Filter makers who buy from us want to turn coils of thin steel mesh into welded cylindrical liners for truck air filters.
They need one coil rolling and welding machine that unwinds, feeds, cuts, rolls and seam-welds, run by one operator.

1. Make liners 170 to 450 mm in diameter from mesh 300 to 1000 mm wide. The liner's length is the width of the mesh, and the seam runs its full length.
2. Make at least two of the largest liners a minute.
3. Set a new diameter at the operator's panel, without change parts.
4. Let the operator take the closed liner off by hand without squeezing it. The heaviest weighs 7 kg and must be supported until then.
5. Take coils of up to 100 kg and 400 mm outside diameter, on cores with a 75 mm bore. A coil change must not need the machine to be taken apart.
6. Run from a 400 V, 50 Hz supply with neutral, at no more than 35 kW, with compressed air at 6 bar. Cooling water is available.
7. Stand on a floor space of 2.8 by 2.2 m with a coil loaded, and stay under 1.9 m high.
8. Weigh no more than 1.5 tonnes, and roll into place without a crane.
9. Keep fingers away from everything that draws in, cuts or crushes. Fit an emergency stop.
10. We expect to sell 20 a year. This is a middle-priced machine: cost matters, but reliable seams matter more.
11. Our own metalworking shop will build it. Its lathe takes work up to 500 mm long, and there is no budget for moulds or casting patterns.

# The design

**What the liner asks of the machine**

The largest blank is 1000 mm wide and π × 450 = 1414 mm long. Two a minute leaves 30 s for each. If welding takes a fifth of that, the 1000 mm seam gets 6 s, or about 170 mm/s. Feeding at 400 mm/s takes 3.5 s.

The smallest liner is the hard one for space. Whatever backs the weld from inside must fit a loop 534 mm round, reach over a metre, and let the closed liner slide off one end.

**The liner stands still and the wheel travels**

A fixed welding wheel with the liner pushed past it would be simpler to wire. But a 1000 mm liner then needs about 2 m of free length, half before the wheel and half behind it, which uses up most of the 2.8 m floor length. So the liner stays put, and a copper wheel runs along it on a beam. Carriage travel of -40 to 1000 mm puts the wheel from x = 206 to 1246, and the widest seam lies from 225 to 1225.

**An inner arm held at both ends, until it must let go**

The mandrel is a 65 mm C45 bar with a flat. A 40 mm cylinder presses the wheel down with 0.6 MPa × 1257 mm² = 750 N. On a plain cantilever, with the wheel 1230 mm out, the bar would sag FL³/3EI = 2.8 mm. Held at both ends of its 1390 mm span it sags FL³/48EI, about 0.3 mm.

So the bar pivots at the far end, and a latch lifts its near end. An 80 mm cylinder rated at 2700 N works a lever of 105 and 120 mm: 2700 × 105/120 = 2360 N. I estimate the need at about 2170 N from weight, nips and wheel. That margin is thin and must be tested. When the latch lets go, the mandrel drops 3 degrees on to two jack screws, away from the upper rolls.

The end plate and bar fit a box of 147 by 88.5 mm. Its outline of 471 mm passes inside the 534 mm loop.

**Curling without a third bending roll**

Two knurled rolls press the mesh on two smooth idle rolls in the mandrel, 95 mm apart, with the copper electrode between them. A third bending roll would need its own bearings and setting gear, and still a plate to lead the loose edge down. A swinging stainless guide sheet does both jobs. A linear stepper sets its angle from the panel: 800 N at 102 mm gives up to 82 N m.

The edge comes round, climbs the stainless front and enters the rear nip. The feed drives the rear forming roll and a separate stepper drives the front one, so each end of the blank can be placed on the electrode by its own motor.

**Rolls that a short lathe can make**

The driven rolls are 1200 mm long, the mandrel's idle ones 1283 mm, and the lathe takes 500 mm. The smooth rolls and cores are sawn from bright C45 bar, reamed at the ends and ground, with pressed-in journals. The knurl sits on three 400 mm sleeves bonded to each upper core. The driven rolls' bearings sit in blocks that slide in the side plates, so springs let the upper rolls rise with the mesh.

**Cutting a metre of mesh with air**

A straight blade would cut the full 1000 mm at once. One degree of rake leaves 57 mm of edge cutting for each millimetre of mesh thickness. Two 80 mm cylinders pull the blade down with 2 × 4536 mm² × 0.6 MPa = 5.4 kN. The cut travels sideways, so a torsion shaft with two levers keeps the blade beam level. The O1 blades run 0.05 mm apart, set by shims and jack screws.

**Drives**

- Feed: 2.4 N m from a 750 W servo × 16 × 0.9 gives 34 N m, or 1240 N at the roll. A full coil on greased saddles drags about 1.8 N m, which is 48 N even at the radius of the core.
- Front forming roll: a 12 N m stepper through a 24:36 belt. I count on 11 N m at speed, to be tested.
- Carriage: 1.27 N m × 10 × 0.9 on a 24 mm pinion radius gives about 470 N. Bringing some 20 kg to 0.4 m/s in 0.2 s takes 40 N; the rest is for cables and wheel drag.
- Liner support: about 19 kg of moving parts and a 7 kg liner weigh 255 N, against 550 N rated. The gear motor has a brake.

**Frame and gantry**

At 20 a year drilling jigs pay, but moulds and press tools do not. The frame is mostly 60 mm square S235 tube, sawn, welded and powder coated. Most plates are laser cut, and bored or milled where they locate something. Covers are flat or folded sheet.

The beam is a 200 by 20 mm plate. The wheel's line stands 130 mm from its middle, so the load twists it: about 0.1 mm at the wheel at mid-span. The uprights' bending adds about half as much. Air sets the wheel's force, so this does not change the pressure on the weld.

**Welding current and its cables**

The circuit carries about 3 kA at 6.7 V. The electrode is hard-drawn copper on a water-cooled sole, and it lies on phenolic laminate so that no current passes the mandrel's bearings. The wheel's fork is insulated in the same way.

Servo cables, air and water reach the carriage through a cable chain. The 36 mm welding cable is too stiff for that and rolls in an open loop instead. It is clipped near mid-stroke and clamped to the head, with 1500 mm free. I estimate a need of 1460 mm at the near stop. How the loop lies must be tried on the first machine.

**Bought parts, assembly and service**

Motors, cylinders, rails, bearings, chains, transformer, controls and the lift truck for the coils are bought. The frame comes first, then the liner support and controls, shear and rolls, mandrel, gantry, latch and guide drive. Table, unwinder and covers follow. The side cabinet rolls up last, carrying a stainless trough.

The coil's shaft lifts out of open saddles. To change the wheel, the rear fork cheek slips off the axle.

**Check against the brief**

1. Width: met. The side guides set 300 to 1000 mm. Diameter: the smallest fits round the mandrel, but closing the lap is to be tested at all sizes. The front sheet stands only 84 mm behind the seam, so liners over about 170 mm lean forward on it.
2. Rate: to be tested. Feed, latch, cut, wheel, weld and return add up to about 18 s, which leaves 12 s for closing the lap and unloading.
3. Diameter from the panel: the drive is there. The settings are to be tested.
4. Removal: missed above about 200 mm, and to be tested below that. From that size a round liner that leans forward meets the latch's stop screw, which hangs down to 839 mm, and from about 230 mm also the near side plate. The opened latch's roller still hangs 286 mm in front of the sheet, and its cylinder has no stroke left. Larger liners must be worked past it. This is the design's main fault. The latch needs new links and a longer cylinder that carry its roller and lever right out of a 450 mm liner's path, and its stop screw must clear the liner's top. A round 450 mm liner that leans on the sheet, with the dropped mandrel inside, reaches up to 974 mm, but the near side plate's lower edge is at 885 mm and carries the front roll's bearing. So forming rolls, mandrel and gantry must move 141 mm forward, which puts the seam 225 mm in front of the sheet and lets the liner hang upright. The latch's geometry and the edge's way into the rear nip have to be worked out, and the longer stroke takes time from point 2. Support: the lift carries 7 kg easily, but a 450 mm liner leans so far that its centre lies about 50 mm in front of the tray's edge. It is steady only while the mandrel is inside it, so this is missed for the largest liners. The tray must move forward with the seam, which takes its front edge past that centre, and its clearance to the guide sheet has to be worked out again.
5. Coil: met. A 400 mm coil clears the air unit by 33 mm. The 25 mm hardened shaft is worst loaded by a 300 mm wide coil of 100 kg: 477 N × 545 mm gives 170 MPa, about half the yield strength of even its unhardened core. It then sags about 11 mm, so the saddles will wear at their inner edges: a thicker shaft, or saddles that tilt with it, must be worked out before release. To change the coil, the shaft is lifted out, and one hub and collar slide off once their set screws are loosened. A full coil with its shaft and hubs weighs about 111 kg, too much for one operator's arms, so a small lift truck rated at 150 kg comes with the machine and counts in its cost. Its platform rises to 600 mm; a 400 mm coil needs 435 mm for its shaft to clear the saddles. No full coil is loaded without it.
6. Supply: met. Welding takes 3 kA × 6.7 V = 20 kW and the drives about 2 kW. The transformer is rated at 35 kVA, so the weld controller's current limit is set to 3 kA.
7. Space: met as drawn, at about 2450 by 1970 mm with a full coil, and 1670 mm high. Whether the guards and the seam's move fit into the rest is still to be checked.
8. Mass: met as drawn, at 1300 kg of the 1500 kg allowed. What the new latch and the guards add is still to be summed. The main frame rolls on four castors rated at 500 kg each, the side cabinet on four of 50 kg.
9. Guarding: missed. Slots of 4 mm and covers protect feed and shear, but a finger can reach the lift chains through two 32 mm slots in the front sheet. The forming and welding area is also open at the front, and the cleaning brush at the near end; the front needs a fence or light curtain, and the near end a light curtain, as the liner comes off there. At the front it must also cover the two slots and stop the lift. How far out both must stand has to be worked out, as point 7 leaves 350 mm of length and 230 mm of depth, of which the seam's move takes up to 141 mm. Emergency stop: met. It opens both contactors and cuts the valve coils, and check valves hold the blade.
10. Cost: not costed; bought parts and shop hours have to be priced for 20 machines a year. Reliable seams: not shown. Current, speed and wheel force have to be found by welding the filter makers' meshes and pulling the seams apart.
11. Shop: met for lathe and moulds. No turned piece is longer than 500 mm, and nothing made in-house is moulded or cast. Whether the shop can grind rolls 1283 mm long must still be asked; if not, that work goes outside.

The model that follows still has the old latch, seam position and tray, and lacks the fence and light curtains. Latch, seam position, tray, guards and the coil's saddles hold up its release.

design.py (build123d, millimetres) builds the pieces and their assembly, and ends with product, the parts list, where each made piece names the folder of its shop programs. Its other words: bodies: what moves as one, the first standing still; joins: how the copies of a body hold; joints: a tree, each at 0 in the pose drawn; stops: copies that meet at the end of a range; loops: pins that close a linkage; couples: gears, screws, belts and cables; followers: pushed along until they touch; cables: drawn only; order: each copy with the way it comes from, and how far; show: about six seconds of the product at work; along: threaded on before the wire is fixed; carries: the load of its use; yearly: how many are made in a year; spec: the ratings, loads, sizes and flows of such a product; drives: what moves each axis; tools: tool points with their payload. Part 1 of 8:

FILE: design.py
"""Coil rolling and welding machine: unwinds, feeds, shears, curls and seam-welds mesh liners for air filters."""

import math

from build123d import *


# x runs along the beam from the latch end, y from the stainless front to the coil, z up from the floor.
X, Y, Z, ORIGIN = Vector(1, 0, 0), Vector(0, 1, 0), Vector(0, 0, 1), Vector(0, 0, 0)
PITCH = {3: 0.5, 4: 0.7, 5: 0.8, 6: 1, 8: 1.25, 10: 1.5, 12: 1.75, 16: 2}
CLEAR = {4: 4.5, 5: 5.5, 6: 6.6, 8: 9, 10: 11, 12: 13.5}
LEAD_IN, HEAVY_WASHER = 0.5, {6: (6.4, 17, 3), 8: (8.4, 21, 4), 10: (10.5, 25, 4)}  # DIN 7349
WASHER = {6: (6.4, 12, 1.6), 8: (8.4, 16, 1.6), 10: (10.5, 20, 2), 12: (13, 24, 2.5)}  # ISO 7089
WASHER_T = HEAVY_WASHER[8][2]
SEAT_FIT = 0.02  # a seat is bored so much under its ring or bush: N7
RUNNING = 0.03  # play of a reamed hole on its pin, and interference of a pressed dowel
PRESS = 0.05  # interference of a turned spigot in its reamed hole
CIRCLIP = {10: (9.6, 1), 20: (19, 1.2)}  # DIN 471: groove, thickness

# Main frame
TUBE, TUBE_WALL = 60, 6
SLEEVE_D = 16  # sleeves keep the bolts of the side plates from crushing the tubes
FRAME_W, FRAME_D = 1390, 1010
BASE_W, BASE_REACH = 1330, 260
BASE_Z, TOP_Z = 155, 780  # middles of the rails
SILL_Z, LINTEL_Z, DECK_Z = BASE_Z + TUBE / 2, TOP_Z - TUBE / 2, TOP_Z + TUBE / 2
LIGHT_TUBE, LIGHT_WALL = 40, 4
DOOR_POST_Y = (345, 685)
OUTRIGGER_Y = (-215, 530)
LEG_L, FOOT_T, PAD_T, CAP_PLATE_T, VENT_D = 50, 20, 10, 3, 4
FOOT_Z = BASE_Z - TUBE / 2 - LEG_L - FOOT_T
FLOOR_X, FLOOR_Y, FLOOR_T = (45, 1345), (140, 945), 6
FLOOR_Z = SILL_Z + FLOOR_T
BEARERS_Y = (170, 560, 770)  # tubes under the floor, below the lift motor and the transformer
PAN_Z, PAN_T, PAN_LAP = 173, 3, 10  # closes the floor under the lift chains
CASTOR_H, CASTOR_PLATE, CASTOR_HOLES, CASTOR_TRAIL, CASTOR_WHEEL = 115, 95, 70, 66, 72
CASTORS = [(42, -218, 190), (1288, -218, -70), (42, 968, 20), (1348, 968, 90)]  # x, y, where the wheel trails
FEET_X = (TUBE / 2, BASE_W - TUBE / 2)

# Panels
PANEL_T, PANEL_GAP = 2, 2
PANEL_Z = (SILL_Z + PANEL_GAP, LINTEL_Z - PANEL_GAP)
TAB_W, TAB_H, TAB_T, TAB_HOLE = 30, 45, 5, 30
LIFT_PANEL_SCREWS = [(140, SILL_Z + TAB_HOLE), (298, SILL_Z + TAB_HOLE), (140, LINTEL_Z - TAB_HOLE), (298, LINTEL_Z - TAB_HOLE)]
BREAKER_PANEL_SCREWS = [(y, z) for z in (SILL_Z + TAB_HOLE, LINTEL_Z - TAB_HOLE) for y in (730, 925)]
HINGE_HOLES, HINGE_Z, HINGE_PIN_Z = (24, 30), (290, 650), 4.5
HINGE_Y = DOOR_POST_Y[1] - LIGHT_TUBE / 2 - PANEL_GAP / 2
LOCK_CUT, LOCK_AT, TONGUE_REACH, TONGUE_TRAVEL = (68, 26), (428, 472), 56, 15
TONGUE_Z, TONGUE_STOP, DOOR_SWING = -PANEL_T - TAB_T - 2.05, -10, 174
BREAKER_AT, BREAKER_FACE, BREAKER_HOLES = (835, 495), (100, 98), (35, 126)
GROMMET_D, CONSOLE_GROMMET = 60, (824, 684)
FAR_GROMMETS = [(620, 690), (720, 690), (150, 690)]
GLAND_AT, GLAND_D, REAR_GROMMET, REAR_EARTH = (130, 860), 50, (1000, 300), (250, 300)
ROOF_X, ROOF_Y, ROOF_GROMMETS = (46, 1384), (20, 1000), [(100, 390), (1290, 120)]  # keeps the shear's scrap out of the cabinet
ROOF_WINDOW = (94, 49, 98)  # for a shear cylinder: inward and outward of its axis, and width; the bolster covers it
SEAM_SCREW = 18  # panel screws stand this far off the middle of a rail
REAR_SCREWS_X = (150, 695, 1240)
ROOF_SCREWS = [(x, y) for x in REAR_SCREWS_X for y in (TUBE / 2, FRAME_D - TUBE / 2)]
FAR_SCREWS_Z = (300, 640)
FRONT_T, FRONT_W, FRONT_FOLD_Z, FRONT_LIP = 1.5, 1340, 823, (38, 878)
FRONT_SCREWS_X, FRONT_SCREWS_Z = (25, 1318), [275 + 105 * k for k in range(5)]
FRONT_TABS_X, FRONT_TAB_Z = (460, 840), SILL_Z - 0.3  # the tabs stand on the round of the sill's corner
RETURN_X, RETURN_GUIDE = (215, 1235), [(-17, 903), (12, 864), (12, 845.2)]  # leads the curled edge from the lip into the rear nip
FRONT_SLOT_W, FRONT_SLOT_Z = 32, (235, 732)
END_STOP_X, END_STOP_Z, END_STOP_REACH, END_STOP_SCREWS_Z = 1342, (380, 745), 120, (420, 560, 700)
END_STOP_SCREW_X = FRAME_W - 20

# Gantry
PLATE_T, NEAR_X, FAR_X = 20, 20, 1410  # the side plates' faces toward -x
MID_X, SPAN = (NEAR_X + PLATE_T + FAR_X) / 2, FAR_X - NEAR_X - PLATE_T
PLATE_TOP, PLATE_REAR, NOSE_Y, NOSE_Z, THROAT_Y = 1020, 530, -270, 885, 45
NEAR_BOLTS_Y, FAR_BOLTS_Y, BRUSH_CABLE_HOLE = (110, 250, 390), (-180, 110, 390), (290, 836)
BEAM_Y, BEAM_T, BEAM_Z, BEAM_END = -225, 20, (1210, 1410), 1645
BEAM_BOLTS_Z = (1225, 1397)
NEAR_UPRIGHT_Y, NEAR_UPRIGHT_BOLT_Y, NEAR_UPRIGHT_BOLTS_Z = (-240, -195), -215, (905, 935, 975)
FAR_UPRIGHT, FAR_UPRIGHT_Z, FAR_UPRIGHT_BOLTS_Z, FAR_LOBE_Z = (25, 45), 937, (960, 1025), 1055
RAIL_PITCH, RAIL_H, RUNNER_L, RUNNER_HOLES = 60, 30, 77.5, (36, 32)  # size 20 profile rail
RAIL_SEAT = 9  # steel under the heads of its screws
BEAM_RAIL_Z, BEAM_RAIL_X, BEAM_RAIL_L, BEAM_RAIL_HOLES = (1242, 1378), 840, 1560, 26
RAIL_GROOVE = (20.5, 2)  # milled seat of a beam rail, which is pushed against its lower wall
BEAM_RAIL_Y, RAIL_WALLS_Z = BEAM_Y + BEAM_T - RAIL_GROOVE[1], [z - 10 for z in BEAM_RAIL_Z]
STOP = 20  # rail stops
RACK_MODULE, PINION_TEETH, PINION_X = 2, 24, 345
RACK_X, RACK_Z, RACK_BAR = (150, 1420), 1324, (20, 25)
RACK_PITCH = math.pi * RACK_MODULE
RACK_GAPS = [PINION_X + k * RACK_PITCH for k in range(math.ceil((RACK_X[0] - PINION_X) / RACK_PITCH) + 1, math.floor((RACK_X[1] - PINION_X) / RACK_PITCH))]
RACK_BOLTS = [(186 + 240 * k, 1338) for k in range(6)]
PINION_Z = RACK_Z + RACK_MODULE - RACK_MODULE * PINION_TEETH / 2
BEAM_SWITCHES, SWITCH_GAP = [(37, 1300), (1385, 1300)], 1  # they trip beyond the widest seam, 15 or more before the stops

# Carriage and welding head
CARRIAGE_Y, CARRIAGE_T = BEAM_RAIL_Y + RAIL_H, 15
CARRIAGE_BACK = CARRIAGE_Y + CARRIAGE_T
CARRIAGE_X, CARRIAGE_Z, CARRIAGE_LEG, CARRIAGE_FOOT = (60, 400), (1210, 1425), (180, 258), 975
CARRIAGE_RUNNERS_X, CARRIAGE_TRAVEL = (140, 360), (-40, 1000)
CARRIAGE_STOPS = [(CARRIAGE_RUNNERS_X[k] + CARRIAGE_TRAVEL[k] + way * (RUNNER_L + STOP) / 2, BEAM_RAIL_Z[0] + 22) for k, way in enumerate((-1, 1))]
HEAD_X, HEAD_STROKE, HEAD_TRAVEL = 246, 80, 86  # the last 6 are for the wear of the wheel
HEAD_RAIL_Z, HEAD_RAIL_L, HEAD_RAIL_HOLES, HEAD_RUNNERS_Z = 1240, 268, 5, (1230, 1310)
HEAD_STOP_Z = HEAD_RUNNERS_Z[0] - HEAD_TRAVEL - (RUNNER_L + STOP) / 2
SLIDE_Y, SLIDE_T, SLIDE_W, SLIDE_Z = CARRIAGE_BACK + RAIL_H, 15, 80, (1125, 1367)
INSULATOR_T, CHEEK_T, CHEEK_W, SPACER_T = 7, 12, 50, 25
FORK_Y = SLIDE_Y + SLIDE_T + INSULATOR_T
FORK_BACK = FORK_Y + 2 * CHEEK_T + SPACER_T
WELD_Y = (FORK_Y + FORK_BACK) / 2
WHEEL_D, WHEEL_T, WHEEL_HUB, WHEEL_BUSH_D, AXLE_D, AXLE_HEAD = 140, 10, 48, 32, 25, (30, 2.5)
AXLE_PLAY = 0.1  # before the bush is pressed in and the axle is plated
AXLE_WATER_X, AXLE_GREASE_X, AXLE_PORT = -5.5, 6.5, 7  # its two ways, off the axis, and the depth of their M6 threads
FORK_Z, FORK_BOLTS_Z, FORK_LEAD_Z = (1135, 1200), (1148, 1187), 1167.5
SHELF_T, SHELF_L, SHELF_BOLTS = 25, 105, 50
ROD_LUG, ROD_LUG_BOLTS = (40, 50, 20), 24
REGULATOR_X, REGULATORS_Z, REGULATOR_HOLES = 68, (1457, 1572), [(-22, 46), (22, 46)]
REGULATOR_PLATE, REGULATOR_PLATE_BOLTS = ((25, 110), (1335, 1630), 6), [(85, 1350), (85, 1405)]
NOZZLE_STUDS_Z, NOZZLE_BAR_X, NOZZLE_Z = (988, 1038), 318, 1013
LAP_SENSOR, LAP_ARM_T, LAP_ARM_BOLTS_X = (158, WELD_Y, 960), 4, (192, 212)  # sees both edges of the blank on the electrode

# Rolls
# Diameters of 54.8 and 44.8 leave 0.2 in each nip; thicker mesh lifts the upper rolls on their springs.
ROLL_D, INNER_ROLL_D, ROLL_L = 54.8, 44.8, 1200  # the idle inner rolls are ground smooth, as the lathe is too short to knurl them
KNURL_BORE, KNURL_SLEEVES, GLUE_PLAY = 50, 3, 0.1  # the knurl of each upper roll lies on sleeves that are bonded to its core
KNURL_L = ROLL_L / KNURL_SLEEVES
UPPER_Z, LOWER_Z, PASS_Z = 935, 880, 905
ROLL_SPACING = 95
FRONT_Y, REAR_Y = WELD_Y - ROLL_SPACING / 2, WELD_Y + ROLL_SPACING / 2
CHAIN_PITCH, SPROCKET_TEETH = 12.7, 16  # roller chain 08B
SPROCKET_R = CHAIN_PITCH / 2 / math.sin(math.pi / SPROCKET_TEETH)
SPROCKET_L, SPROCKET_T, CHAIN_W = 28, 7.2, 17
SPROCKET_PLANE = SPROCKET_L - SPROCKET_T / 2
FEED_RUN, FORMING_RUN, MOTOR_RUN, LIFT_RUN = 19, 11, 9, 38  # pitches between the sprockets
MOTOR_DROP = 19
MOTOR_SLANT = math.degrees(math.asin(MOTOR_DROP / (MOTOR_RUN * CHAIN_PITCH)))
MOTOR_OFFSET = MOTOR_RUN * CHAIN_PITCH * math.cos(math.radians(MOTOR_SLANT))
# The feed drives the rear forming roll and the stepper the front one, so each end of the blank is set on the electrode by its own motor:
# when the tail has left the rear nip the feed draws the next strip back to the shear, and then draws the returning edge in to the lap.
TRANSFER_Y = REAR_Y + FORMING_RUN * CHAIN_PITCH
FEED_Y = TRANSFER_Y + FEED_RUN * CHAIN_PITCH
FEED_MOTOR = (FEED_Y + MOTOR_OFFSET, LOWER_Z - MOTOR_DROP)
ADAPTER_T, ADAPTER_STANDOFF, ADAPTER_BOLTS, MOTOR_TAKE_UP = 8, 27, (76, 76), 6
# A slotted shoe runs on the rollers of the slack strand of the feed chain and of the forming chain
SHOE, SHOE_BOLTS, SHOE_BOLT_DROP, SHOE_TAKE_UP, ROLLER_D = (56, 44, 6), 36, 12, 20, 8.2
SHOES_Y, SHOE_SLEEVES = (190, (REAR_Y + TRANSFER_Y) / 2), (90, 45)
SPIGOT_D, SPIGOT_L, SHOULDER_L, COLLAR_D, SEAT_D = 22, 45, 30, 25, 20  # journals, measured from the roll's end
BEARING_AT, CLIP_AT, WHEEL_AT, SPROCKETS_AT, BELT_AT = 91, 103, 113, (144, 173), 208
FORMING_SPROCKET_AT = 177  # its hub's end; the teeth look inward
SHIM_D, SHIM_T = 26, 2  # a laminated shim each side of a plain journal's bearing takes up the tolerances between the side plates
BLOCK_AT = MID_X - ROLL_L / 2 - NEAR_X - PLATE_T
KEY_W, KEY_L, KEY_DEPTH, KEY_AT = 6, 20, 3.5, 15  # DIN 6885
GEAR_MODULE, GEAR_TEETH, GEAR_FACE, HUB_D, HUB_L = 2.5, 22, 18, 40, 30
# Spur gears: module, teeth, face, length, hub, bore, where the teeth begin
ROLL_GEAR, PINION_GEAR = (GEAR_MODULE, GEAR_TEETH, GEAR_FACE, HUB_L, HUB_D, SEAT_D, 0), (RACK_MODULE, PINION_TEETH, GEAR_FACE, 28, 34, 14, 10)
BLOCK_W, BLOCK_H, BLOCK_FLANGE, WINDOW_TOP, WINDOW_RELIEF = 56, 55, 68, 1000, 12
SPRING_D, SPRING_WIRE, SPRING_L, SPRING_FREE, SPRING_SEAT = 18, 3.2, 27.5, 32, 2
SPRING_Z = UPPER_Z + BLOCK_H / 2 - SPRING_SEAT
PAD_TOP = SPRING_Z + SPRING_L + 4  # floor of the dimple that the setting screw bears in
BRIDGE, BRIDGE_Y, TABLE_BAR_Y = (35, 20), 47.5, 392.5
BRIDGE_RAMP, BRIDGE_BOLTS = 8, 18  # the bridge rises toward the front, so that the mesh's edge rides up it
FLANGE_PLAY = 0.4  # of a bearing block on its side plate
STEPPER_AT, STEPPER_X, STEPPER_HOLES = (-270, 888), 1520, 69.6
STOOL_Y, STOOL_BOLTS_Z, STEPPER_PLATE_T, BELT_TAKE_UP = -205, (850, 925), 10, 6
GUARD_Y, GUARD_X, GUARD_SCREWS_Z = (-315, FRONT_Y + 42), (1515, 1600), (866, 910)
GUARD_Z, GUARD_RIDGE_Y, SHIELD_X = (795, 937, 972), FRONT_Y - 30, STEPPER_X + STEPPER_PLATE_T  # floor, eave and ridge
PULLEY_D, MOTOR_PULLEY_D, BELT_W, BELT_PLANE = 56.2, 37, 15, 20  # 5M, 36 and 24 teeth

# Shear
BOLSTER_Y, BOLSTER_T, BOLSTER_BOLTS_Y, SHEAR_Y = (200, 299.6), 40, (225, 275), 250  # its front is ground
BLADE_T, BLADE_L, BLADE_GAP, BLADE_RAKE, BLADE_RELIEF, BLADE_CLEARANCE = 9.6, 1060, 0.05, 1, 5, 4
# The blade ends its stroke 20 under the pass line, and the blank is free from there to the transfer rolls, so its tail springs back.
BLADE_Z, BLADE_SCREW_Z, BLADE_SCREWS_X = (935, 1000), 980, [-480 + 192 * k for k in range(6)]
JACK_SCREWS_X = [(a + b) / 2 for a, b in zip(BLADE_SCREWS_X, BLADE_SCREWS_X[1:])]  # even out the gap along the lower blade
BLADE_Y = BOLSTER_Y[0] - BLADE_T - BLADE_GAP
BLADE_BEAM_T, BLADE_BEAM_Z, BLADE_BEAM_L, SHEAR_STROKE = 24, (960, 1060), 1330, 50  # ground on both faces
STIFFENER, STIFFENER_Z = (1030, 65, 25), 1012  # a rib behind the beam takes the side thrust of the cut
SHEAR_ROD_X, SHEAR_POST_X, POST_D, POST_L = 550, 630, 30, 93  # from the middle
POST_SPIGOT, POST_BUSH_D = (20, 23), 38
LUG_Z, LUG_T, LUG_X, LUG_D, LUG_BOLTS_X = 961, 25, 590, (140, 67.5), 20
BLADE_SHIM_T = 0.5  # between each lug and the beam, picked from 0.2 to 0.8 to set the gap of the blades
HOLD_DOWN_T, HOLD_DOWN_H, HOLD_DOWN_X, MESH_SLOT = 15, 25, 510, 4
FINGER_BAR_X, FINGER_BAR_Y = 620, 385  # keeps fingers from the feed rolls
FEED_GUARD_L = SPAN - 8  # the guard and the finger bar reach from side plate to side plate
FEED_GUARD = [(314, 970), (374, 970), (374, PASS_Z + HOLD_DOWN_H), (394, PASS_Z + HOLD_DOWN_H)]  # roofs the upper feed roll
# A torsion shaft with two forked levers keeps the blade beam level while the cut runs along it
TORSION_D, TORSION_LEVER_T, TORSION_LEVER_X, TORSION_BUSH_L = 25, 12, 673.5, 25
BEAM_ROLLER_D, BEAM_ROLLER = 16, Vector(0, BLADE_Y + BLADE_BEAM_T / 2, 985)
ROLLER_SHANK = 8  # plain part of the stud of a KR16 cam follower
TORSION_AXIS = Vector(0, 156, BEAM_ROLLER.Z - SHEAR_STROKE / 2)
TORSION_WAY = (BEAM_ROLLER - TORSION_AXIS).normalized()
TORSION_ANGLE = TORSION_WAY.get_angle(Y)
SHEAR_GUARD_Y, SHEAR_GUARD_Z, SHEAR_GUARD_SCREWS_Y = (128, 312), (950, 1070), (160, 280)  # its skirt ends 3 from the transfer roll
GUARD_SHELF_Y, GUARD_SHELF_L = 63, SPAN - 36  # closes the slot between hood and guard

# Mandrel, measured from its pivot
PIVOT, MANDREL_DROP = Vector(1455, WELD_Y, 855), 3
MANDREL_D, MANDREL_FLAT, MANDREL_X = 65, 28, (-1379, 30)
ROOT_X, INNER_ROLL_Z, LOBE_R, END_PLATE_FOOT, ROOT_PLATE_FOOT = -90, 30, 26, (52, -12), (58, -45)
LATCH_LAND = ROLL_SPACING / 2 + LOBE_R  # the end plate's foot runs out so far to the front, where the latch's roller first meets it
INNER_ROLL_L = ROOT_X - MANDREL_X[0] - 6
INNER_SPIGOT_D, INNER_SEAT_D = 18, 17
CAP_D, CAP_T, CAP_Z, END_DOWEL = 38, 9, 12, (18, -2)
ELECTRODE_SETBACK = 3  # from the end plate's face: keeps the live sole off the earthed cap
ELECTRODE_X, ELECTRODE_Y, ELECTRODE_TOP = (MANDREL_X[0] - PLATE_T + ELECTRODE_SETBACK, -99), (-10, 20), 53
# The electrode is soldered on a sole with a water channel out and back, and lies on laminate, so that no welding current passes the bearings
STRIP_TOP, SOLE_TOP, SOLE_Y = MANDREL_FLAT + 3, MANDREL_FLAT + 15, sum(ELECTRODE_Y) / 2
CHANNEL, CHANNELS_Y, CHANNEL_TURN_X, WATER_PORTS_X, FITTING_HOLE = 6, (-3.5, 13.5), -1385, (-170, -200), 16
WATER_WAY = [Vector(p) for p in ((WATER_PORTS_X[0], SOLE_Y), (WATER_PORTS_X[0], CHANNELS_Y[0]), (CHANNEL_TURN_X, CHANNELS_Y[0]), (CHANNEL_TURN_X, CHANNELS_Y[1]),
                                 (WATER_PORTS_X[1], CHANNELS_Y[1]), (WATER_PORTS_X[1], SOLE_Y))]
ELECTRODE_SCREWS_X, ELECTRODE_BUSH, ELECTRODE_BUSH_Z = [-1310 + 195 * k for k in range(7)], (9, 14, 3), 10  # bush: sleeve, flange, its thickness
RAMP_Y, RAMP_ANGLE = (7, ELECTRODE_Y[1]), 30  # leads the curled edge of the mesh on to the electrode
RISER_W, RISER_T, RISER_TOP, STRAP, STRAP_END = 30, 20, 175, (30, 8), 75
RISER_X = ELECTRODE_X[1] - RISER_W / 2
RISER_SCREWS_X = (RISER_X - 7.5, RISER_X + 7.5)
EAR_T, EAR_L, EAR_TOP, EAR_BOLTS_Z, EAR_DOWEL_Z = 25, 50, 888, (826, 876), 839
PIVOT_D, PIVOT_BUSH, PIVOT_BUSHES_W = 20, (25, 25), 59
EAR_Y = (MANDREL_D + 1 + EAR_T) / 2
# The dropped mandrel rests on two jack screws, under a land of its root plate that then lies level.
REST_X, REST_Y, REST_Z = (FRAME_W - 30, FRAME_W), (-175, 0), (778, 798)
JACKS = [(1377, WELD_Y + side * ROLL_SPACING / 2) for side in (-1, 1)]
JACK_TIP = PIVOT.Z + Vector(ROOT_X + PLATE_T, 0, ROOT_PLATE_FOOT[1]).rotate(Axis.Y, -MANDREL_DROP).Z
WHEEL_Z = PIVOT.Z + ELECTRODE_TOP + WHEEL_D / 2 + HEAD_STROKE

# Latch
LATCH_X = NEAR_X + PLATE_T / 2
LINK_PIN, LINK_L, LINK_W, LINK_T, LINK_PLAY, LINK_STOP = (-252, 908), 95, 24, 6, 0.2, 27.5
LEVER_ANGLE, LEVER_ARMS, LEVER_W = 31, (105, 120), 36  # 2700 N at the rod give 2360 N under the mandrel
LATCH_SWING, FOLLOWER_D = 46, 36
LEVER_PIN = Vector(LATCH_X, LINK_PIN[0], LINK_PIN[1] - LINK_L)
LEVER_RISE = math.asin((PIVOT.Z + END_PLATE_FOOT[1] - FOLLOWER_D / 2 - LEVER_PIN.Z) / LEVER_ARMS[1])  # with the mandrel level
LEVER_RANGE = (-6, LEVER_ANGLE + math.degrees(LEVER_RISE))
LATCH_STOP_Y = -185  # the bolt that sets the height of the latched mandrel
LATCH_STOP_Z = LEVER_PIN.Z + (LATCH_STOP_Y + 8 - LEVER_PIN.Y) * math.tan(LEVER_RISE) + LEVER_W / 2 / math.cos(LEVER_RISE)
LEVER_WAY = Y.rotate(Axis.X, -LEVER_ANGLE)
CLEVIS_PIN = LEVER_PIN - LEVER_WAY * LEVER_ARMS[0]
TRUNNION = Vector(LATCH_X, CLEVIS_PIN.Y, 1107)
TRUNNION_W, TRUNNION_T, LATCH_EAR_T, LATCH_EAR_R = 125, 25, 15, 34
LATCH_EAR_X = (TRUNNION_W + 1 + LATCH_EAR_T) / 2
LATCH_PLATE_Z, LATCH_PLATE_BOLTS_Z, LATCH_EAR_BOLTS_Z = (932, 1075), (952, 1008), (998, 1030, 1060)
LATCH_FACE = NOSE_Y - PLATE_T
TIE_Y, TIE_Z, TIE = TRUNNION.Y - LATCH_EAR_R, 1068, (25, 10)

# Tie-rod cylinders: bore, cap, cap length, screw pitch, screw, rod, boss, length without stroke
BORE_80, BORE_40 = (80, 94, 35, 70, 10, 25, 45, 105), (40, 50, 28, 37, 6, 16, 30, 93)
ROD_END_80, ROD_END_40 = (46, 20, 1.5, 40), (52, 12, 1.25, 24)  # shoulder from the cap when drawn in, thread, pitch, its length
LATCH_STROKE, HEAD_CYLINDER_STROKE = 200, 150


def latch_stroke(swing, lever):
    pin = Vector(LATCH_X, *LINK_PIN)
    clevis = pin + (LEVER_PIN - pin - LEVER_WAY.rotate(Axis.X, lever) * LEVER_ARMS[0]).rotate(Axis.X, -swing)
    return (TRUNNION - clevis).length - (TRUNNION - CLEVIS_PIN).length


LATCH_OUT, LATCH_SHUT = -latch_stroke(LATCH_SWING, LEVER_RANGE[0]), latch_stroke(0, LEVER_RANGE[1])
LATCH_ROD_END = (TRUNNION.Z + TRUNNION_T / 2 - CLEVIS_PIN.Z - 5 * ROD_END_80[1] - LATCH_OUT, *ROD_END_80[1:])
PORT_D, PORT_PITCH = 13.2, 1.337  # G1/4

# Guide sheet: s runs down the sheet from the front roll's axis, n outward
GUIDE_ANGLE, GUIDE_N, GUIDE_T, GUIDE_S, GUIDE_LIP = 62, 14, 4, (26, 102), (20, 20)
ARM_T, ARM_DEPTH, ARM_SCREWS_S = 12, 16, (45, 80)
GUIDE_HALF = ROLL_L / 2 + SHOULDER_L + 0.5 + ARM_T
GUIDE_PIN, GUIDE_LUG_T, ACTUATOR_ANGLE, ACTUATOR_PIVOT = (92, 45), 10, 32, 196
CRADLE, CRADLE_EAR_T, CRADLE_EAR_H, CRADLE_EAR_BOLTS = (100, 90, 20), 12, 56, 36
HANGER_W, HANGER_Z, HANGER_BOLTS = 165, (1010, 1305), [(x, z) for x in (-49, 49) for z in (1225, 1287)]
STRIP_Z, STRIP_T, STRIP_SCREWS, STRIP_SWITCH_Z = (105, 205), 3, 14, 128
ACTUATOR_L, ACTUATOR_SCREW_D, FLAG_D, FLAG_Z = 80, 16, 34, 68

# Tube support
LIFT_X, LIFT_TRAVEL, LIFT_Z = 675, 380, 275
LIFT_ARM_X, LIFT_RAIL_X, LIFT_CHAIN_X = 468, 510, 425  # from the middle
LIFT_SEAT_Y, LIFT_BAR, LIFT_RAIL_L, LIFT_RAIL_HOLES = 48, (50, 12), 457, 8
LIFT_RAIL_Z = LIFT_Z + LIFT_TRAVEL / 2
LIFT_STOPS_Z = [LIFT_RAIL_Z + way * (LIFT_TRAVEL + RUNNER_L + STOP) / 2 for way in (-1, 1)]
CROSSBAR_T, CROSSBAR_L, CROSSBAR_H = 15, 1080, 80
CROSSBAR_Y = LIFT_SEAT_Y - RAIL_H - CROSSBAR_T
LIFT_SHAFT, LIFT_PLATE, LIFT_PLATE_Z, LIFT_PLATE_BOLTS = (85, 222), (50, 15), (140, 250), 26
LIFT_SLANT = MOTOR_SLANT + 360 / SPROCKET_TEETH  # of the motor's chain, which so clears the floor
LIFT_MOTOR = Vector(663, *LIFT_SHAFT) + (Y * MOTOR_RUN * CHAIN_PITCH).rotate(Axis.X, LIFT_SLANT)
FLANGE_BOLTS, FLANGE_T, FLANGE_GRUB_Z = 90, 12, 28.5  # UCFL204 on the motor's lug, beside the driven sprocket
LIFT_SPROCKETS_X = [x - SPROCKET_PLANE for x in (LIFT_X - LIFT_CHAIN_X, LIFT_X + LIFT_CHAIN_X, 700)]
IDLER_Z, IDLER_L, IDLER_LUG_T, IDLER_TAKE_UP = LIFT_SHAFT[1] + LIFT_RUN * CHAIN_PITCH, 26, 12, 10
CLAMP, CLAMP_BOLTS, ATTACHMENT_T = (45, 25.5, 30), 30, 1.5
ATTACHMENT_Z = LIFT_SHAFT[1] + 3.5 * CHAIN_PITCH - LIFT_Z  # of the link of each chain whose ears are bolted to the crossbar
STRAND = LIFT_SHAFT[0] - SPROCKET_R - CROSSBAR_Y - CROSSBAR_T  # of the chain, behind the crossbar
LIFT_SWITCH, SWITCH_LUG_L = (550, 40), 63
LIFT_SWITCHES_Z = (SILL_Z + SWITCH_LUG_L, LINTEL_Z - SWITCH_LUG_L)
TRAY_ARM_T, TRAY_ARM_Y, TRAY_ARM_Z, TRAY_ARM_BOLTS_Z, TRAY_BOLTS_Y = 15, -160, (240, 302), (253, 289), (-119, -146)
TRAY_BOLT_Z = sum(TRAY_ARM_Z) / 2
TRAY_AXIS, TRAY_R, TRAY_T, TRAY_X, TRAY_ARC, TRAY_SCREWS = (-85, 482), 110, 3, (205, 1235), (-20, 53), (17, 32)
TRAY_POST_Y, TRAY_POSTS_X = (-158, -100), [LIFT_X + side * (LIFT_ARM_X - TRAY_ARM_T) for side in (-1, 1)]

# Table, unwinder and brush
TABLE_X, TABLE_Y, SKIRT_Y = (42, 1388), 372, 545
TABLE_SCREWS_X = (170, 1280)
MESH_W, MESH_MIN = 1000, 300
SIDE_GUIDE, SIDE_GUIDE_L, SIDE_GUIDE_SCREWS_Y = 20, 440, (560, 880)
ENTRY_AT, ENTRY_D, ENTRY_BLOCKS_X, ENTRY_BLOCK = (985, 952), 25, (62, 1368), (25, 40, 68)
UNWIND_TUBE, UNWIND_WALL, UNWIND_Z, UNWIND_END, BRACE_Y = 50, 4, 547, 1360, 1240
UNWIND_ARMS_X = (TUBE / 2, FRAME_W - TUBE / 2)
UNWIND_AT, UNWIND_D, UNWIND_X = (1320, UNWIND_Z + UNWIND_TUBE), 25, (-137, 1420)
UNWIND_BLOCK, UNWIND_BOLTS = (30, 55, 50), 39
DISC_D, DISC_T, DISC_SCREWS, COIL_CORE = 200, 6, 60, 75
BRUSH_AT, BRUSH_BRACKET_T, BRUSH_BOLTS, GEAR_MOTOR_HOLES = Vector(-60, 53, 790), 5, [(25, 768), (85, 768)], 73.5

# Covers and console
COVER_T, COVER_X, COVER_Y, COVER_Z = 1.5, -85, (-188, 518), (790, 1012)
COVER_NOTCH = [(140, 790), (35, 910)]
CLEAT, CLEATS_Z, CLEAT_SCREW_X, COVER_TAB = (50, 16, 30), (959, 959, 988), -13, ((-27, 19), 36, 2)
CLEATS_Y = (COVER_Y[0] + COVER_T + CLEAT[1] / 2, COVER_Y[1] - COVER_T - CLEAT[1] / 2)
CHAIN_GUARD = [(-95, COVER_Z[1] - 6), (-95, 872), (47, 872), (47, 834), (125, 834), (150, DECK_Z), (514, DECK_Z)]  # closes the drive cover from below
CHAIN_GUARD_X, GUARD_CHEEK_TOP = (COVER_X + 2 * COVER_T + 0.5, NEAR_X - 1.5), 915  # its cheek closes the cover's notch
CHAIN_GUARD_SCREWS_Y, CHAIN_GUARD_GROMMET = (195, 250, 508), (-22, 295)
CLEATS_Y += (CHAIN_GUARD[0][0] + COVER_T + CLEAT[1] / 2,)
CLEATS = list(zip(CLEATS_Y, CLEATS_Z))
SENSOR_BAR, SENSOR_BAR_BOLTS_Y, HOOD_L, HOOD_TOP, HOOD_SCREWS_X = (60, 15), (15, 45), 1350, 1066, (-500, 0, 500)
MESH_SWITCH_Y, SENSOR_L = 15, 45
TRUNKING_X, JUNCTION_X, JUNCTION_SCREWS = (60, 1255), 1325, 104
CONSOLE_Y, CONSOLE_TOP, CONSOLE_SLOPE, CONSOLE_RUN, CONSOLE_LIP_Z, CONSOLE_FOOT_Z = (630, 1040), (-25, 950), 34, 192, 808, 782
CONSOLE_BACK_T, CONSOLE_BOLTS, CONSOLE_INLET, INLET_D = 4, [(680, 766), (930, 766)], (868, 50), 25
CONSOLE_SEAM = (826.5, 827.5)  # between the lid and the floor
CONSOLE_RIM, CONSOLE_WINDOW_Z = 18, (822, 936)  # the service opening in its back
CONSOLE_COVER_SCREWS = [(y, z) for y in (CONSOLE_Y[0] + PANEL_T + CONSOLE_RIM / 2, CONSOLE_Y[1] - PANEL_T - CONSOLE_RIM / 2) for z in (835, 925)]
SCREEN_AT, SCREEN_CUT = (920, 98), (192, 138)
BUTTONS = [(785, 48), (732, 48), (679, 48), (679, 95), (785, 142)]  # y, distance down the slope
SELECTORS, STOP_BUTTON, KNOB_AT, BUTTON_HOLE = [(785, 95), (732, 95)], (720, 142), (-45, 860), 22.5

# Controls in the main cabinet: x, y or y, z or x, z; width, height, depth
CONTROL_X, CONTROL_T, CONTROL_Y, CONTROL_TOP, CONTROL_ROOF, CONTROL_BOLTS_Y = 320, 4, (380, 930), 735, 125, (430, 655, 880)
UNITS = {"Servo drive 750": ((425, 620), (60, 170, 170)), "Servo drive 400": ((500, 620), (45, 170, 150)), "Stepper drive": ((570, 620), (50, 150, 100)),
         "Actuator drive": ((640, 620), (35, 120, 80)), "Motor relay unit": ((715, 620), (70, 110, 90)), "Drive contactor": ((795, 620), (45, 85, 95)),
         "Weld contactor": ((875, 620), (85, 130, 125)), "PLC": ((480, 430), (180, 90, 80)), "Safety relay": ((610, 430), (25, 100, 115)),
         "Power supply": ((680, 430), (65, 125, 115)), "Branch breakers": ((790, 430), (72, 90, 75)), "Terminal strip": ((620, 290), (400, 50, 50))}
FLOOR_UNITS = {"Transformer": ((1120, 670), (330, 380, 340)), "Weld controller": ((720, 760), (220, 280, 200)), "Valve island": ((720, 440), (200, 90, 80)),
               "Earthing reactor": ((1200, 330), (110, 90, 100))}
REAR_UNITS = {"Air unit": ((1130, 520), (120, 190, 75)), "Water manifold": ((860, 480), (160, 50, 50))}
CONSOLE_UNITS = {"Console terminals": ((-55, 840), (80, 40, 35))}
UNIT_EAR = 10

# Cable chain
TRACK_Y, TRACK_W, TRACK_H, TRACK_PITCH, TRACK_START = -347, 76, 54, 85.5, (404, 1462)
TRACK_HEADINGS = [-7.8] * 16 + [-31, -81, -140, -180, -180, -180]
TRACK_FREE = 19  # the last links always lie on the shelf
TRACK_PINS = [Vector(TRACK_START[0], TRACK_Y, TRACK_START[1])]
for heading in TRACK_HEADINGS:
    TRACK_PINS.append(TRACK_PINS[-1] + X.rotate(Axis.Y, -heading) * TRACK_PITCH)
TRACK_END_L, TRACK_END_BOLTS = 112, [(85, -15), (85, 15)]
TRACK_ARM, TRACK_ARM_X = (60, 10), 320
TRACK_SHELF_T, TRACK_SHELF_NECK, TRACK_SHELF_END, TRACK_SHELF_BOLTS_Z = 6, 70, 1680, (1095, 1150)
TRACK_SHELF_Z = TRACK_PINS[-1].Z - TRACK_H / 2

# Rolling loop of the head's welding cable: its fixed end is clipped at mid-stroke in the gutter between hood and guard, its moving end is clamped to the head
HEAD_CABLE_D, CABLE_GRIP_D = 36, 35
CLIPS_X, GUTTER_Y = (665, 785), 84
CLIP_D, CLIP_W, CLIP_TAB_T, CLIP_REACH, WELD_NUT_SEAT = 41, 15, 2, 32, 8.1  # DIN 3016 clips on DIN 929 nuts
CLIP_SCREWS = [(x, GUTTER_Y + CLIP_REACH) for x in CLIPS_X]
GUTTER_FLOOR = PLATE_TOP + COVER_T
GUTTER_Z = GUTTER_FLOOR + CLIP_D / 2
TOW_CLAMP, TOW_CLAMP_BOLTS, TOW_CLAMP_SEAT = (71, 30, 29), 52, 21  # half of a DIN 3015-1 clamp of size 5
TOW_AT, TOW_TURN, HEAD_LUG_TILT = Vector(187, 58, 1204), 25, 21  # the loop leans to the rear, and the lowered clamp passes over its lower run
TOW_ARM_W, TOW_ARM_T, TOW_ARM_BOLTS_Z = 20, 6, (1270, 1295)

# Side cabinet
STAND_X, STAND_Y, STAND_Z, STAND_RAILS_Z = (1640, 2210), (-280, 365), (75, 1148), (95, 685, 1128)  # middles of posts and rails
STAND_FRONT, STAND_HINGES_Z, STAND_LOCK = STAND_Y[0] - LIGHT_TUBE / 2, (760, 1040), (1738, 906)
STAND_HINGE_X = STAND_X[1] - LIGHT_TUBE / 2 - PANEL_GAP / 2
SMALL_CASTOR, STAND_PAD_T, STAND_ROLL = 0.6, 6, 600
TROUGH_X, TROUGH_Y, TROUGH_WALLS, TROUGH_END_H = (1890, 2230), (-290, 750), (95, 38), 138
TROUGH_RISERS_Y, TROUGH_RISER_X, TROUGH_SCREWS_X = (-250, 335), (1960, 2220), (2000, 2180)
TROUGH_Z = STAND_Z[1] + PANEL_T + TUBE


# ---------------------------------------------------------------- features


def facing(point, way, x_dir=None):
    """A place whose z points along way."""
    return Location(Plane(Vector(point), x_dir=x_dir, z_dir=way))


def grid(across, along, x=0, y=0):
    return [(x + i * across / 2, y + j * along / 2) for i in (-1, 1) for j in (-1, 1)]


def row(count, pitch, middle=0):
    return [middle + pitch * (k - (count - 1) / 2) for k in range(count)]


def block(xs, ys, zs, mode=Mode.ADD):
    with Locations((min(xs), min(ys), min(zs))):
        Box(abs(xs[1] - xs[0]), abs(ys[1] - ys[0]), abs(zs[1] - zs[0]), align=Align.MIN, mode=mode)


def about(size, middle=0):
    return middle - size / 2, middle + size / 2


def pegs(points, way, d, length, mode=Mode.ADD):
    with Locations(*[facing(p, way) for p in points]):
        Cylinder(d / 2, length, align=(Align.CENTER, Align.CENTER, Align.MIN), mode=mode)


def drilled(points, way, d, depth):
    pegs(points, way, d, depth, Mode.SUBTRACT)


def tapped(points, way, d, depth=None):
    """Blind threads, with the core hole three pitches deeper."""
    depth = depth or 2.5 * d + 1
    drilled(points, way, d, depth)
    drilled(points, way, round(d - PITCH[d] + 0.01, 1), depth + 3 * PITCH[d])


def countersunk(points, way, d, depth):
    """Clearance holes for ISO 10642 screws."""
    drilled(points, way, CLEAR[d], depth)
    with Locations(*[facing(p, way) for p in points]):
        Cone(1.12 * d, d / 2, 0.62 * d, align=(Align.CENTER, Align.CENTER, Align.MIN), mode=Mode.SUBTRACT)


def bearing_seat(points, way, d, depth):
    drilled(points, way, d - SEAT_FIT, depth)
    with Locations(*[facing(p, way) for p in points]):
        Cone(d / 2 + LEAD_IN, d / 2 - LEAD_IN, 2 * LEAD_IN, align=(Align.CENTER, Align.CENTER, Align.MIN), mode=Mode.SUBTRACT)


def outline(plane, points, radius=0):
    with BuildSketch(plane) as sketch:
        Polygon(*points, align=None)
        if radius:
            fillet(sketch.vertices(), radius)
    return sketch.sketch


def rectangle(plane, us, vs, radius=0):
    return outline(plane, [(us[0], vs[0]), (us[1], vs[0]), (us[1], vs[1]), (us[0], vs[1])], radius)


def slots(plane, middles, length, width, angle=0):
    with BuildSketch(plane) as sketch:
        with Locations(*middles):
            SlotCenterToCenter(length, width, rotation=angle)
    return sketch.sketch


def bend_radius(t):
    return t if t < 3 else 1.5 * t


def folded(plane, points, t):
    """Section of a folded sheet: one face runs through the points, the other lies t to their left."""
    face = [Vector(p) for p in points]
    lefts = [(b - a).normalized().rotate(Axis.Z, 90) for a, b in zip(face, face[1:])]
    back = [face[0] + lefts[0] * t, *(p + (m + n) * (t / (1 + m.dot(n))) for p, m, n in zip(face[1:], lefts, lefts[1:])), face[-1] + lefts[-1] * t]
    with BuildSketch(plane) as sketch:
        Polygon(*face, *back[::-1], align=None)
        for k in range(1, len(face) - 1):
            outer, inner = (face[k], back[k]) if lefts[k - 1].cross(lefts[k]).Z > 0 else (back[k], face[k])
            fillet(sketch.vertices().sort_by_distance(outer)[0], bend_radius(t) + t)
            fillet(sketch.vertices().sort_by_distance(inner)[0], bend_radius(t))
    return sketch.sketch


def flange(a, b, out, up, height, t):
    """A flange folded toward up from the edge a to b of a sheet's outer face; it stands one bend beyond that edge."""
    run = (Vector(b) - Vector(a)).normalized()
    reach = bend_radius(t) + t
    section = folded(Plane(Vector(a) + run, x_dir=out, z_dir=out.cross(up)), [(-1, 0), (reach, 0), (reach, height)], t)
    extrude(section, amount=(Vector(b) - Vector(a)).length - 2, dir=run)

def tube(way, start, end, size=TUBE, wall=TUBE_WALL, mitres=(0, 0), inward=None):
    """Square tube along a machine axis; a mitred end is cut back at 45 degrees toward inward."""
    with BuildPart() as bar:
        with BuildSketch(Plane(way * start, x_dir=X if way != X else Y, z_dir=way)):
            RectangleRounded(size, size, wall + 1)
            RectangleRounded(size - 2 * wall, size - 2 * wall, 1, mode=Mode.SUBTRACT)
        extrude(amount=end - start)
        if mitres[0]:
            split(bisect_by=Plane(way * (start + size / 2), z_dir=way - inward), keep=Keep.TOP)
        if mitres[1]:
            split(bisect_by=Plane(way * (end - size / 2), z_dir=-way - inward), keep=Keep.TOP)
    return bar.part


def turned(points):
    """A round body about z from its half section, given as diameter and height."""
    revolve(outline(Plane.XZ, [(d / 2, z) for d, z in points]), axis=Axis.Z)


def pin_groove(d, z):
    """Section of a DIN 471 groove that starts at z."""
    groove, t = CIRCLIP[d]
    return [(d, z), (groove, z), (groove, z + t + 0.1), (d, z + t + 0.1)]


def collared_bush(screw, d, length, collar, t):
    """Keeps a screw off the metal that it passes; the collar stands on z = 0."""
    bore = screw + 0.2
    with BuildPart() as bush:
        turned([(bore, -length), (d - 1, -length), (d, 0.5 - length), (d, 0), (collar, 0), (collar, t), (bore, t)])
    return bush.part


def keyseats(starts, way=Z, up=X):
    """Closed seats for the keys of wheels that start at these places on a shaft of SEAT_D."""
    plane = Plane(up * (SEAT_D / 2 - KEY_DEPTH), x_dir=way, z_dir=up)
    extrude(slots(plane, [(s + KEY_AT, 0) for s in starts], KEY_L - KEY_W, KEY_W), amount=KEY_W, dir=up, mode=Mode.SUBTRACT)


def key_width(bore):
    return KEY_W if bore > 17 else 5


def keyed_bore(bore, length, hub, screw_z):
    """Bore with a DIN 6885 keyway toward x, and an M6 set screw from y."""
    drilled([ORIGIN], Z, bore, length)
    block((0, bore / 2 + key_width(bore) / 2 - 0.2), about(key_width(bore)), (0, length), Mode.SUBTRACT)
    drilled([(0, hub / 2, screw_z)], -Y, 6, hub / 2)


def involute(module, teeth):
    """Spur teeth of 20 degrees with 0.15 of backlash, one of them on x."""
    pitch, angle = module * teeth / 2, math.radians(20)
    base, tip, root = pitch * math.cos(angle), pitch + module, pitch - 1.25 * module
    unwound = lambda r: math.tan(a := math.acos(base / r)) - a
    half = lambda r: math.degrees((math.pi * module / 2 - 0.15) / (2 * pitch) + unwound(pitch) - unwound(max(r, base)))
    with BuildSketch() as sketch:
        with BuildLine():
            for k in range(teeth):
                at = lambda r, side, k=k: (X * r).rotate(Axis.Z, 360 * k / teeth + side * half(r))
                for side in (-1, 1):
                    Line(at(root, side), at(base, side))
                    ThreePointArc(at(base, side), at(pitch, side), at(tip, side))
                ThreePointArc(at(tip, -1), at(tip, 0), at(tip, 1))
                ThreePointArc(at(root, 1), at(root, 0, k + 0.5), at(root, -1, k + 1))
        make_face()
    return sketch.sketch


def two_circles(plane, a, ra, b, rb):
    """The outline drawn taut round two circles."""
    a, b = Vector(a), Vector(b)
    way = (b - a).normalized()
    lean = math.degrees(math.acos((ra - rb) / (b - a).length))
    left, right = way.rotate(Axis.Z, lean), way.rotate(Axis.Z, -lean)
    with BuildSketch(plane) as sketch:
        with BuildLine():
            ThreePointArc(a + left * ra, a - way * ra, a + right * ra)
            Line(a + right * ra, b + right * rb)
            ThreePointArc(b + right * rb, b + way * rb, b + left * rb)
            Line(b + left * rb, a + left * ra)
        make_face()
    return sketch.sketch


# ---------------------------------------------------------------- places

UPRIGHT = Plane(ORIGIN, x_dir=X, z_dir=-Y)  # x and z as in the machine
MANDREL = Pos(PIVOT) * Rot(0, -MANDREL_DROP, 0)
GUIDE = facing((MID_X, FRONT_Y, UPPER_Z), -X, (-Y).rotate(Axis.X, GUIDE_ANGLE))
ACTUATOR = Pos((GUIDE * Pos(*GUIDE_PIN)).position) * Rot(ACTUATOR_ANGLE, 0, 0)
CRADLE_AT = (ACTUATOR * Pos(0, 0, ACTUATOR_PIVOT)).position
LEVER = Pos(LEVER_PIN) * Rot(-LEVER_ANGLE, 0, 0)
LATCH_CYLINDER = facing(TRUNNION + Z * TRUNNION_T / 2, -Z, X)
HEAD_CYLINDER = facing((HEAD_X, WELD_Y, CARRIAGE_Z[1]), -Z, X)
SHEAR_CYLINDERS = [Pos(MID_X + side * SHEAR_ROD_X, SHEAR_Y, PASS_Z - BOLSTER_T) * Rot(0, 0, 90 * side) for side in (-1, 1)]
FEED_DRIVE = facing((NEAR_X - ADAPTER_STANDOFF, *FEED_MOTOR), -X, Z)
ROLL_DRIVE = facing((STEPPER_X, *STEPPER_AT), X, Z)
LIFT_DRIVE = facing(LIFT_MOTOR, X, Z)
BRUSH_DRIVE = Pos(BRUSH_AT) * Rot(0, 0, 90)
TOW = Pos(TOW_AT) * Rot(0, 0, TOW_TURN)
CARRIAGE_DRIVE = facing((PINION_X, CARRIAGE_BACK, PINION_Z), -Y, Z)
CONSOLE_DOWN, CONSOLE_OUT = (-X).rotate(Axis.Y, -CONSOLE_SLOPE), Z.rotate(Axis.Y, -CONSOLE_SLOPE)
CONSOLE_LIP = Vector(CONSOLE_TOP[0], 0, CONSOLE_TOP[1]) + CONSOLE_DOWN * CONSOLE_RUN
CONSOLE_SECTION = [(0, CONSOLE_TOP[1]), CONSOLE_TOP, (CONSOLE_LIP.X, CONSOLE_LIP.Z), (CONSOLE_LIP.X, CONSOLE_LIP_Z), (-CONSOLE_BACK_T, CONSOLE_FOOT_Z)]
TRACK = [Pos(pin) * Rot(0, -heading, 0) for pin, heading in zip(TRACK_PINS, TRACK_HEADINGS)]
TRACK_ENDS = [Pos(TRACK_PINS[k]) * Rot(0, 0, 180) for k in (0, -1)]
# The six driven rolls: y, z, and how far each is turned so that the gears mesh.
ROLLS = {"front roll": (FRONT_Y, UPPER_Z, 0), "rear roll": (REAR_Y, UPPER_Z, 180 / GEAR_TEETH), "upper transfer roll": (TRANSFER_Y, UPPER_Z, 180 / GEAR_TEETH),
         "upper feed roll": (FEED_Y, UPPER_Z, 180 / GEAR_TEETH), "transfer roll": (TRANSFER_Y, LOWER_Z, 0), "feed roll": (FEED_Y, LOWER_Z, 0)}
SPRUNG_Y = (FRONT_Y, REAR_Y, TRANSFER_Y, FEED_Y)
PLATES_X = (NEAR_X + PLATE_T / 2, FAR_X + PLATE_T / 2)
CROSS_BARS = [Pos(0, y, PASS_Z - PANEL_T - BRIDGE[1] / 2) * Rot(-ramp, 0, 0) for y, ramp in ((BRIDGE_Y, BRIDGE_RAMP), (TABLE_BAR_Y, 0))]
CROSS_BAR_BOLTS = [(bar * Pos(0, y, 0)).position for bar in CROSS_BARS for y in about(BRIDGE_BOLTS)]
TORSION = Pos(TORSION_AXIS + X * MID_X) * Rot(TORSION_ANGLE, 0, 0)


def on_roll(name, side, along, turn=True):
    """On the near (-1) or far (1) journal of a roll, along from its end: z outward, x up through the key."""
    y, z, angle = ROLLS[name]
    return facing((MID_X + side * (ROLL_L / 2 + along), y, z), X * side, Z.rotate(Axis.X, angle * turn))


def on_inner_roll(y, side, along):
    return MANDREL * facing(((MANDREL_X[0] + ROOT_X) / 2 + side * (INNER_ROLL_L / 2 + along), y * ROLL_SPACING / 2, INNER_ROLL_Z), X * side)


def on_console(y, down):
    return facing(Vector(CONSOLE_TOP[0], y, CONSOLE_TOP[1]) + CONSOLE_DOWN * down, CONSOLE_OUT, Y)


def under_console(y, out):
    foot, lip = Vector(-CONSOLE_BACK_T, y, CONSOLE_FOOT_Z), Vector(CONSOLE_LIP.X, y, CONSOLE_LIP_Z)
    way = (lip - foot).normalized()
    return facing(foot + way * out, way.rotate(Axis.Y, -90))


def on_tray(angle):
    """Outward from the tray's axis, angle from its lowest line toward the front."""
    return (-Z).rotate(Axis.X, -angle)


def ears(size):
    """The two screw holes of a control unit."""
    return [(0, side * (size[1] / 2 + UNIT_EAR)) for side in (-1, 1)]


def bolt_circle(d):
    return grid(d / math.sqrt(2), d / math.sqrt(2))


GEARS = [on_roll(name, -1, WHEEL_AT) for name in list(ROLLS)[2:]]
ROLL_SPROCKETS = [on_roll("feed roll", -1, SPROCKETS_AT[0]), on_roll("feed roll", -1, SPROCKETS_AT[1]), on_roll("transfer roll", -1, SPROCKETS_AT[1])]
FEED_SPROCKET = facing(((ROLL_SPROCKETS[0].position.X), *FEED_MOTOR), -X, Z)
FORMING_SPROCKETS = [on_roll(name, -1, FORMING_SPROCKET_AT) * Rot(180, 0, 0) for name in ("rear roll", "upper transfer roll")]
# The shoes look up from the feed chain's middle and down from the forming chain's: y toward the strand, z = 0 on the sleeves.
SHOES = [facing((NEAR_X - sleeve, y, z), -X, Y * way) * Pos(0, SPROCKET_R - ROLLER_D / 2) for y, z, sleeve, way in zip(SHOES_Y, (LOWER_Z, UPPER_Z), SHOE_SLEEVES, (-1, 1))]
SHOE_HOLES = [(x, -SHOE_BOLT_DROP) for x in about(SHOE_BOLTS)]
LIFT_SPROCKETS = [facing((x, *LIFT_SHAFT), X, Z) for x in LIFT_SPROCKETS_X]
LIFT_MOTOR_SPROCKET = facing((LIFT_SPROCKETS_X[2], LIFT_MOTOR.Y, LIFT_MOTOR.Z), X, Z)
IDLERS = [facing((LIFT_X + side * LIFT_CHAIN_X, LIFT_SHAFT[0], IDLER_Z), X, Z) for side in (-1, 1)]
PULLEY = on_roll("front roll", 1, BELT_AT)
MOTOR_PULLEY = facing((PULLEY.position.X, *STEPPER_AT), X, Z)
PINION = CARRIAGE_DRIVE * Pos(0, 0, CARRIAGE_T + 1 - RAIL_GROOVE[1])
BRUSH = BRUSH_DRIVE * Pos(0, 0, BRUSH_BRACKET_T + 2)
COIL_HUBS = [facing((MID_X + side * MESH_W / 2, *UNWIND_AT), X * side, Y * -side) for side in (-1, 1)]
COLLARS = [facing((x + side * (UNWIND_BLOCK[0] / 2 + 0.3), *UNWIND_AT), X * side, Y * -side) for x, side in zip(UNWIND_ARMS_X, (1, -1))]
CASTOR_PLACES = [Pos(x, y, CASTOR_H) for x, y, _ in CASTORS]
STAND_CORNERS = [(x, y) for x in STAND_X for y in STAND_Y]

# ---------------------------------------------------------------- main frame


def sleeve_holes(ys):
    drilled([(0, y, TUBE / 2) for y in ys], -Z, CLEAR[10], TUBE_WALL)
    drilled([(0, y, -TUBE / 2) for y in ys], Z, SLEEVE_D + 0.5, TUBE_WALL)


def make_near_base_rail():
    with BuildPart() as rail:
        add(tube(Y, -BASE_REACH, FRAME_D, mitres=(1, 1), inward=X))
        drilled([(-TUBE / 2, y, 0) for y in about(LIFT_PLATE_BOLTS, LIFT_SHAFT[0])], X, 6, TUBE_WALL)
    return rail.part


def make_front_base_rail():
    return tube(X, 0, BASE_W, mitres=(1, 1), inward=Y)


def make_base_stub():
    return tube(Y, -BASE_REACH, 0, mitres=(1, 0), inward=-X)


def make_sill():
    return tube(X, TUBE, FRAME_W, mitres=(0, 1), inward=Y)


def make_far_base_rail():
    with BuildPart() as rail:
        add(tube(Y, 0, FRAME_D, mitres=(1, 1), inward=-X))
        drilled([(TUBE / 2, y, 0) for y in about(LIFT_PLATE_BOLTS, LIFT_SHAFT[0])], -X, 6, TUBE_WALL)
    return rail.part


def make_far_top_rail():
    return tube(Y, 0, FRAME_D, mitres=(1, 1), inward=-X)


def make_front_top_rail():
    with BuildPart() as rail:
        add(tube(X, 0, FRAME_W, mitres=(1, 1), inward=Y))
        drilled([(x, 0, TUBE / 2) for x in REAR_SCREWS_X], -Z, 5, TUBE_WALL)
    return rail.part


def make_rear_rail():
    with BuildPart() as rail:
        add(tube(X, 0, FRAME_W, mitres=(1, 1), inward=-Y))
        drilled([(x, TUBE / 2, z) for x in REAR_SCREWS_X for z in (-SEAM_SCREW, SEAM_SCREW)], -Y, 5, TUBE_WALL)
        drilled([(x, 0, TUBE / 2) for x in REAR_SCREWS_X], -Z, 5, TUBE_WALL)
    return rail.part


def make_near_top_rail():
    with BuildPart() as rail:
        add(tube(Y, 0, FRAME_D, mitres=(1, 1), inward=X))
        sleeve_holes(NEAR_BOLTS_Y)
        drilled([(-SEAM_SCREW, y, TUBE / 2) for y in CHAIN_GUARD_SCREWS_Y], -Z, 5, TUBE_WALL)
        drilled([(-TUBE / 2, y, z - TOP_Z) for y, z in CONSOLE_BOLTS + BRUSH_BOLTS], X, 6, TUBE_WALL)
    return rail.part


def make_outrigger():
    with BuildPart() as rail:
        add(tube(Y, *OUTRIGGER_Y))
        sleeve_holes(FAR_BOLTS_Y)
    return rail.part
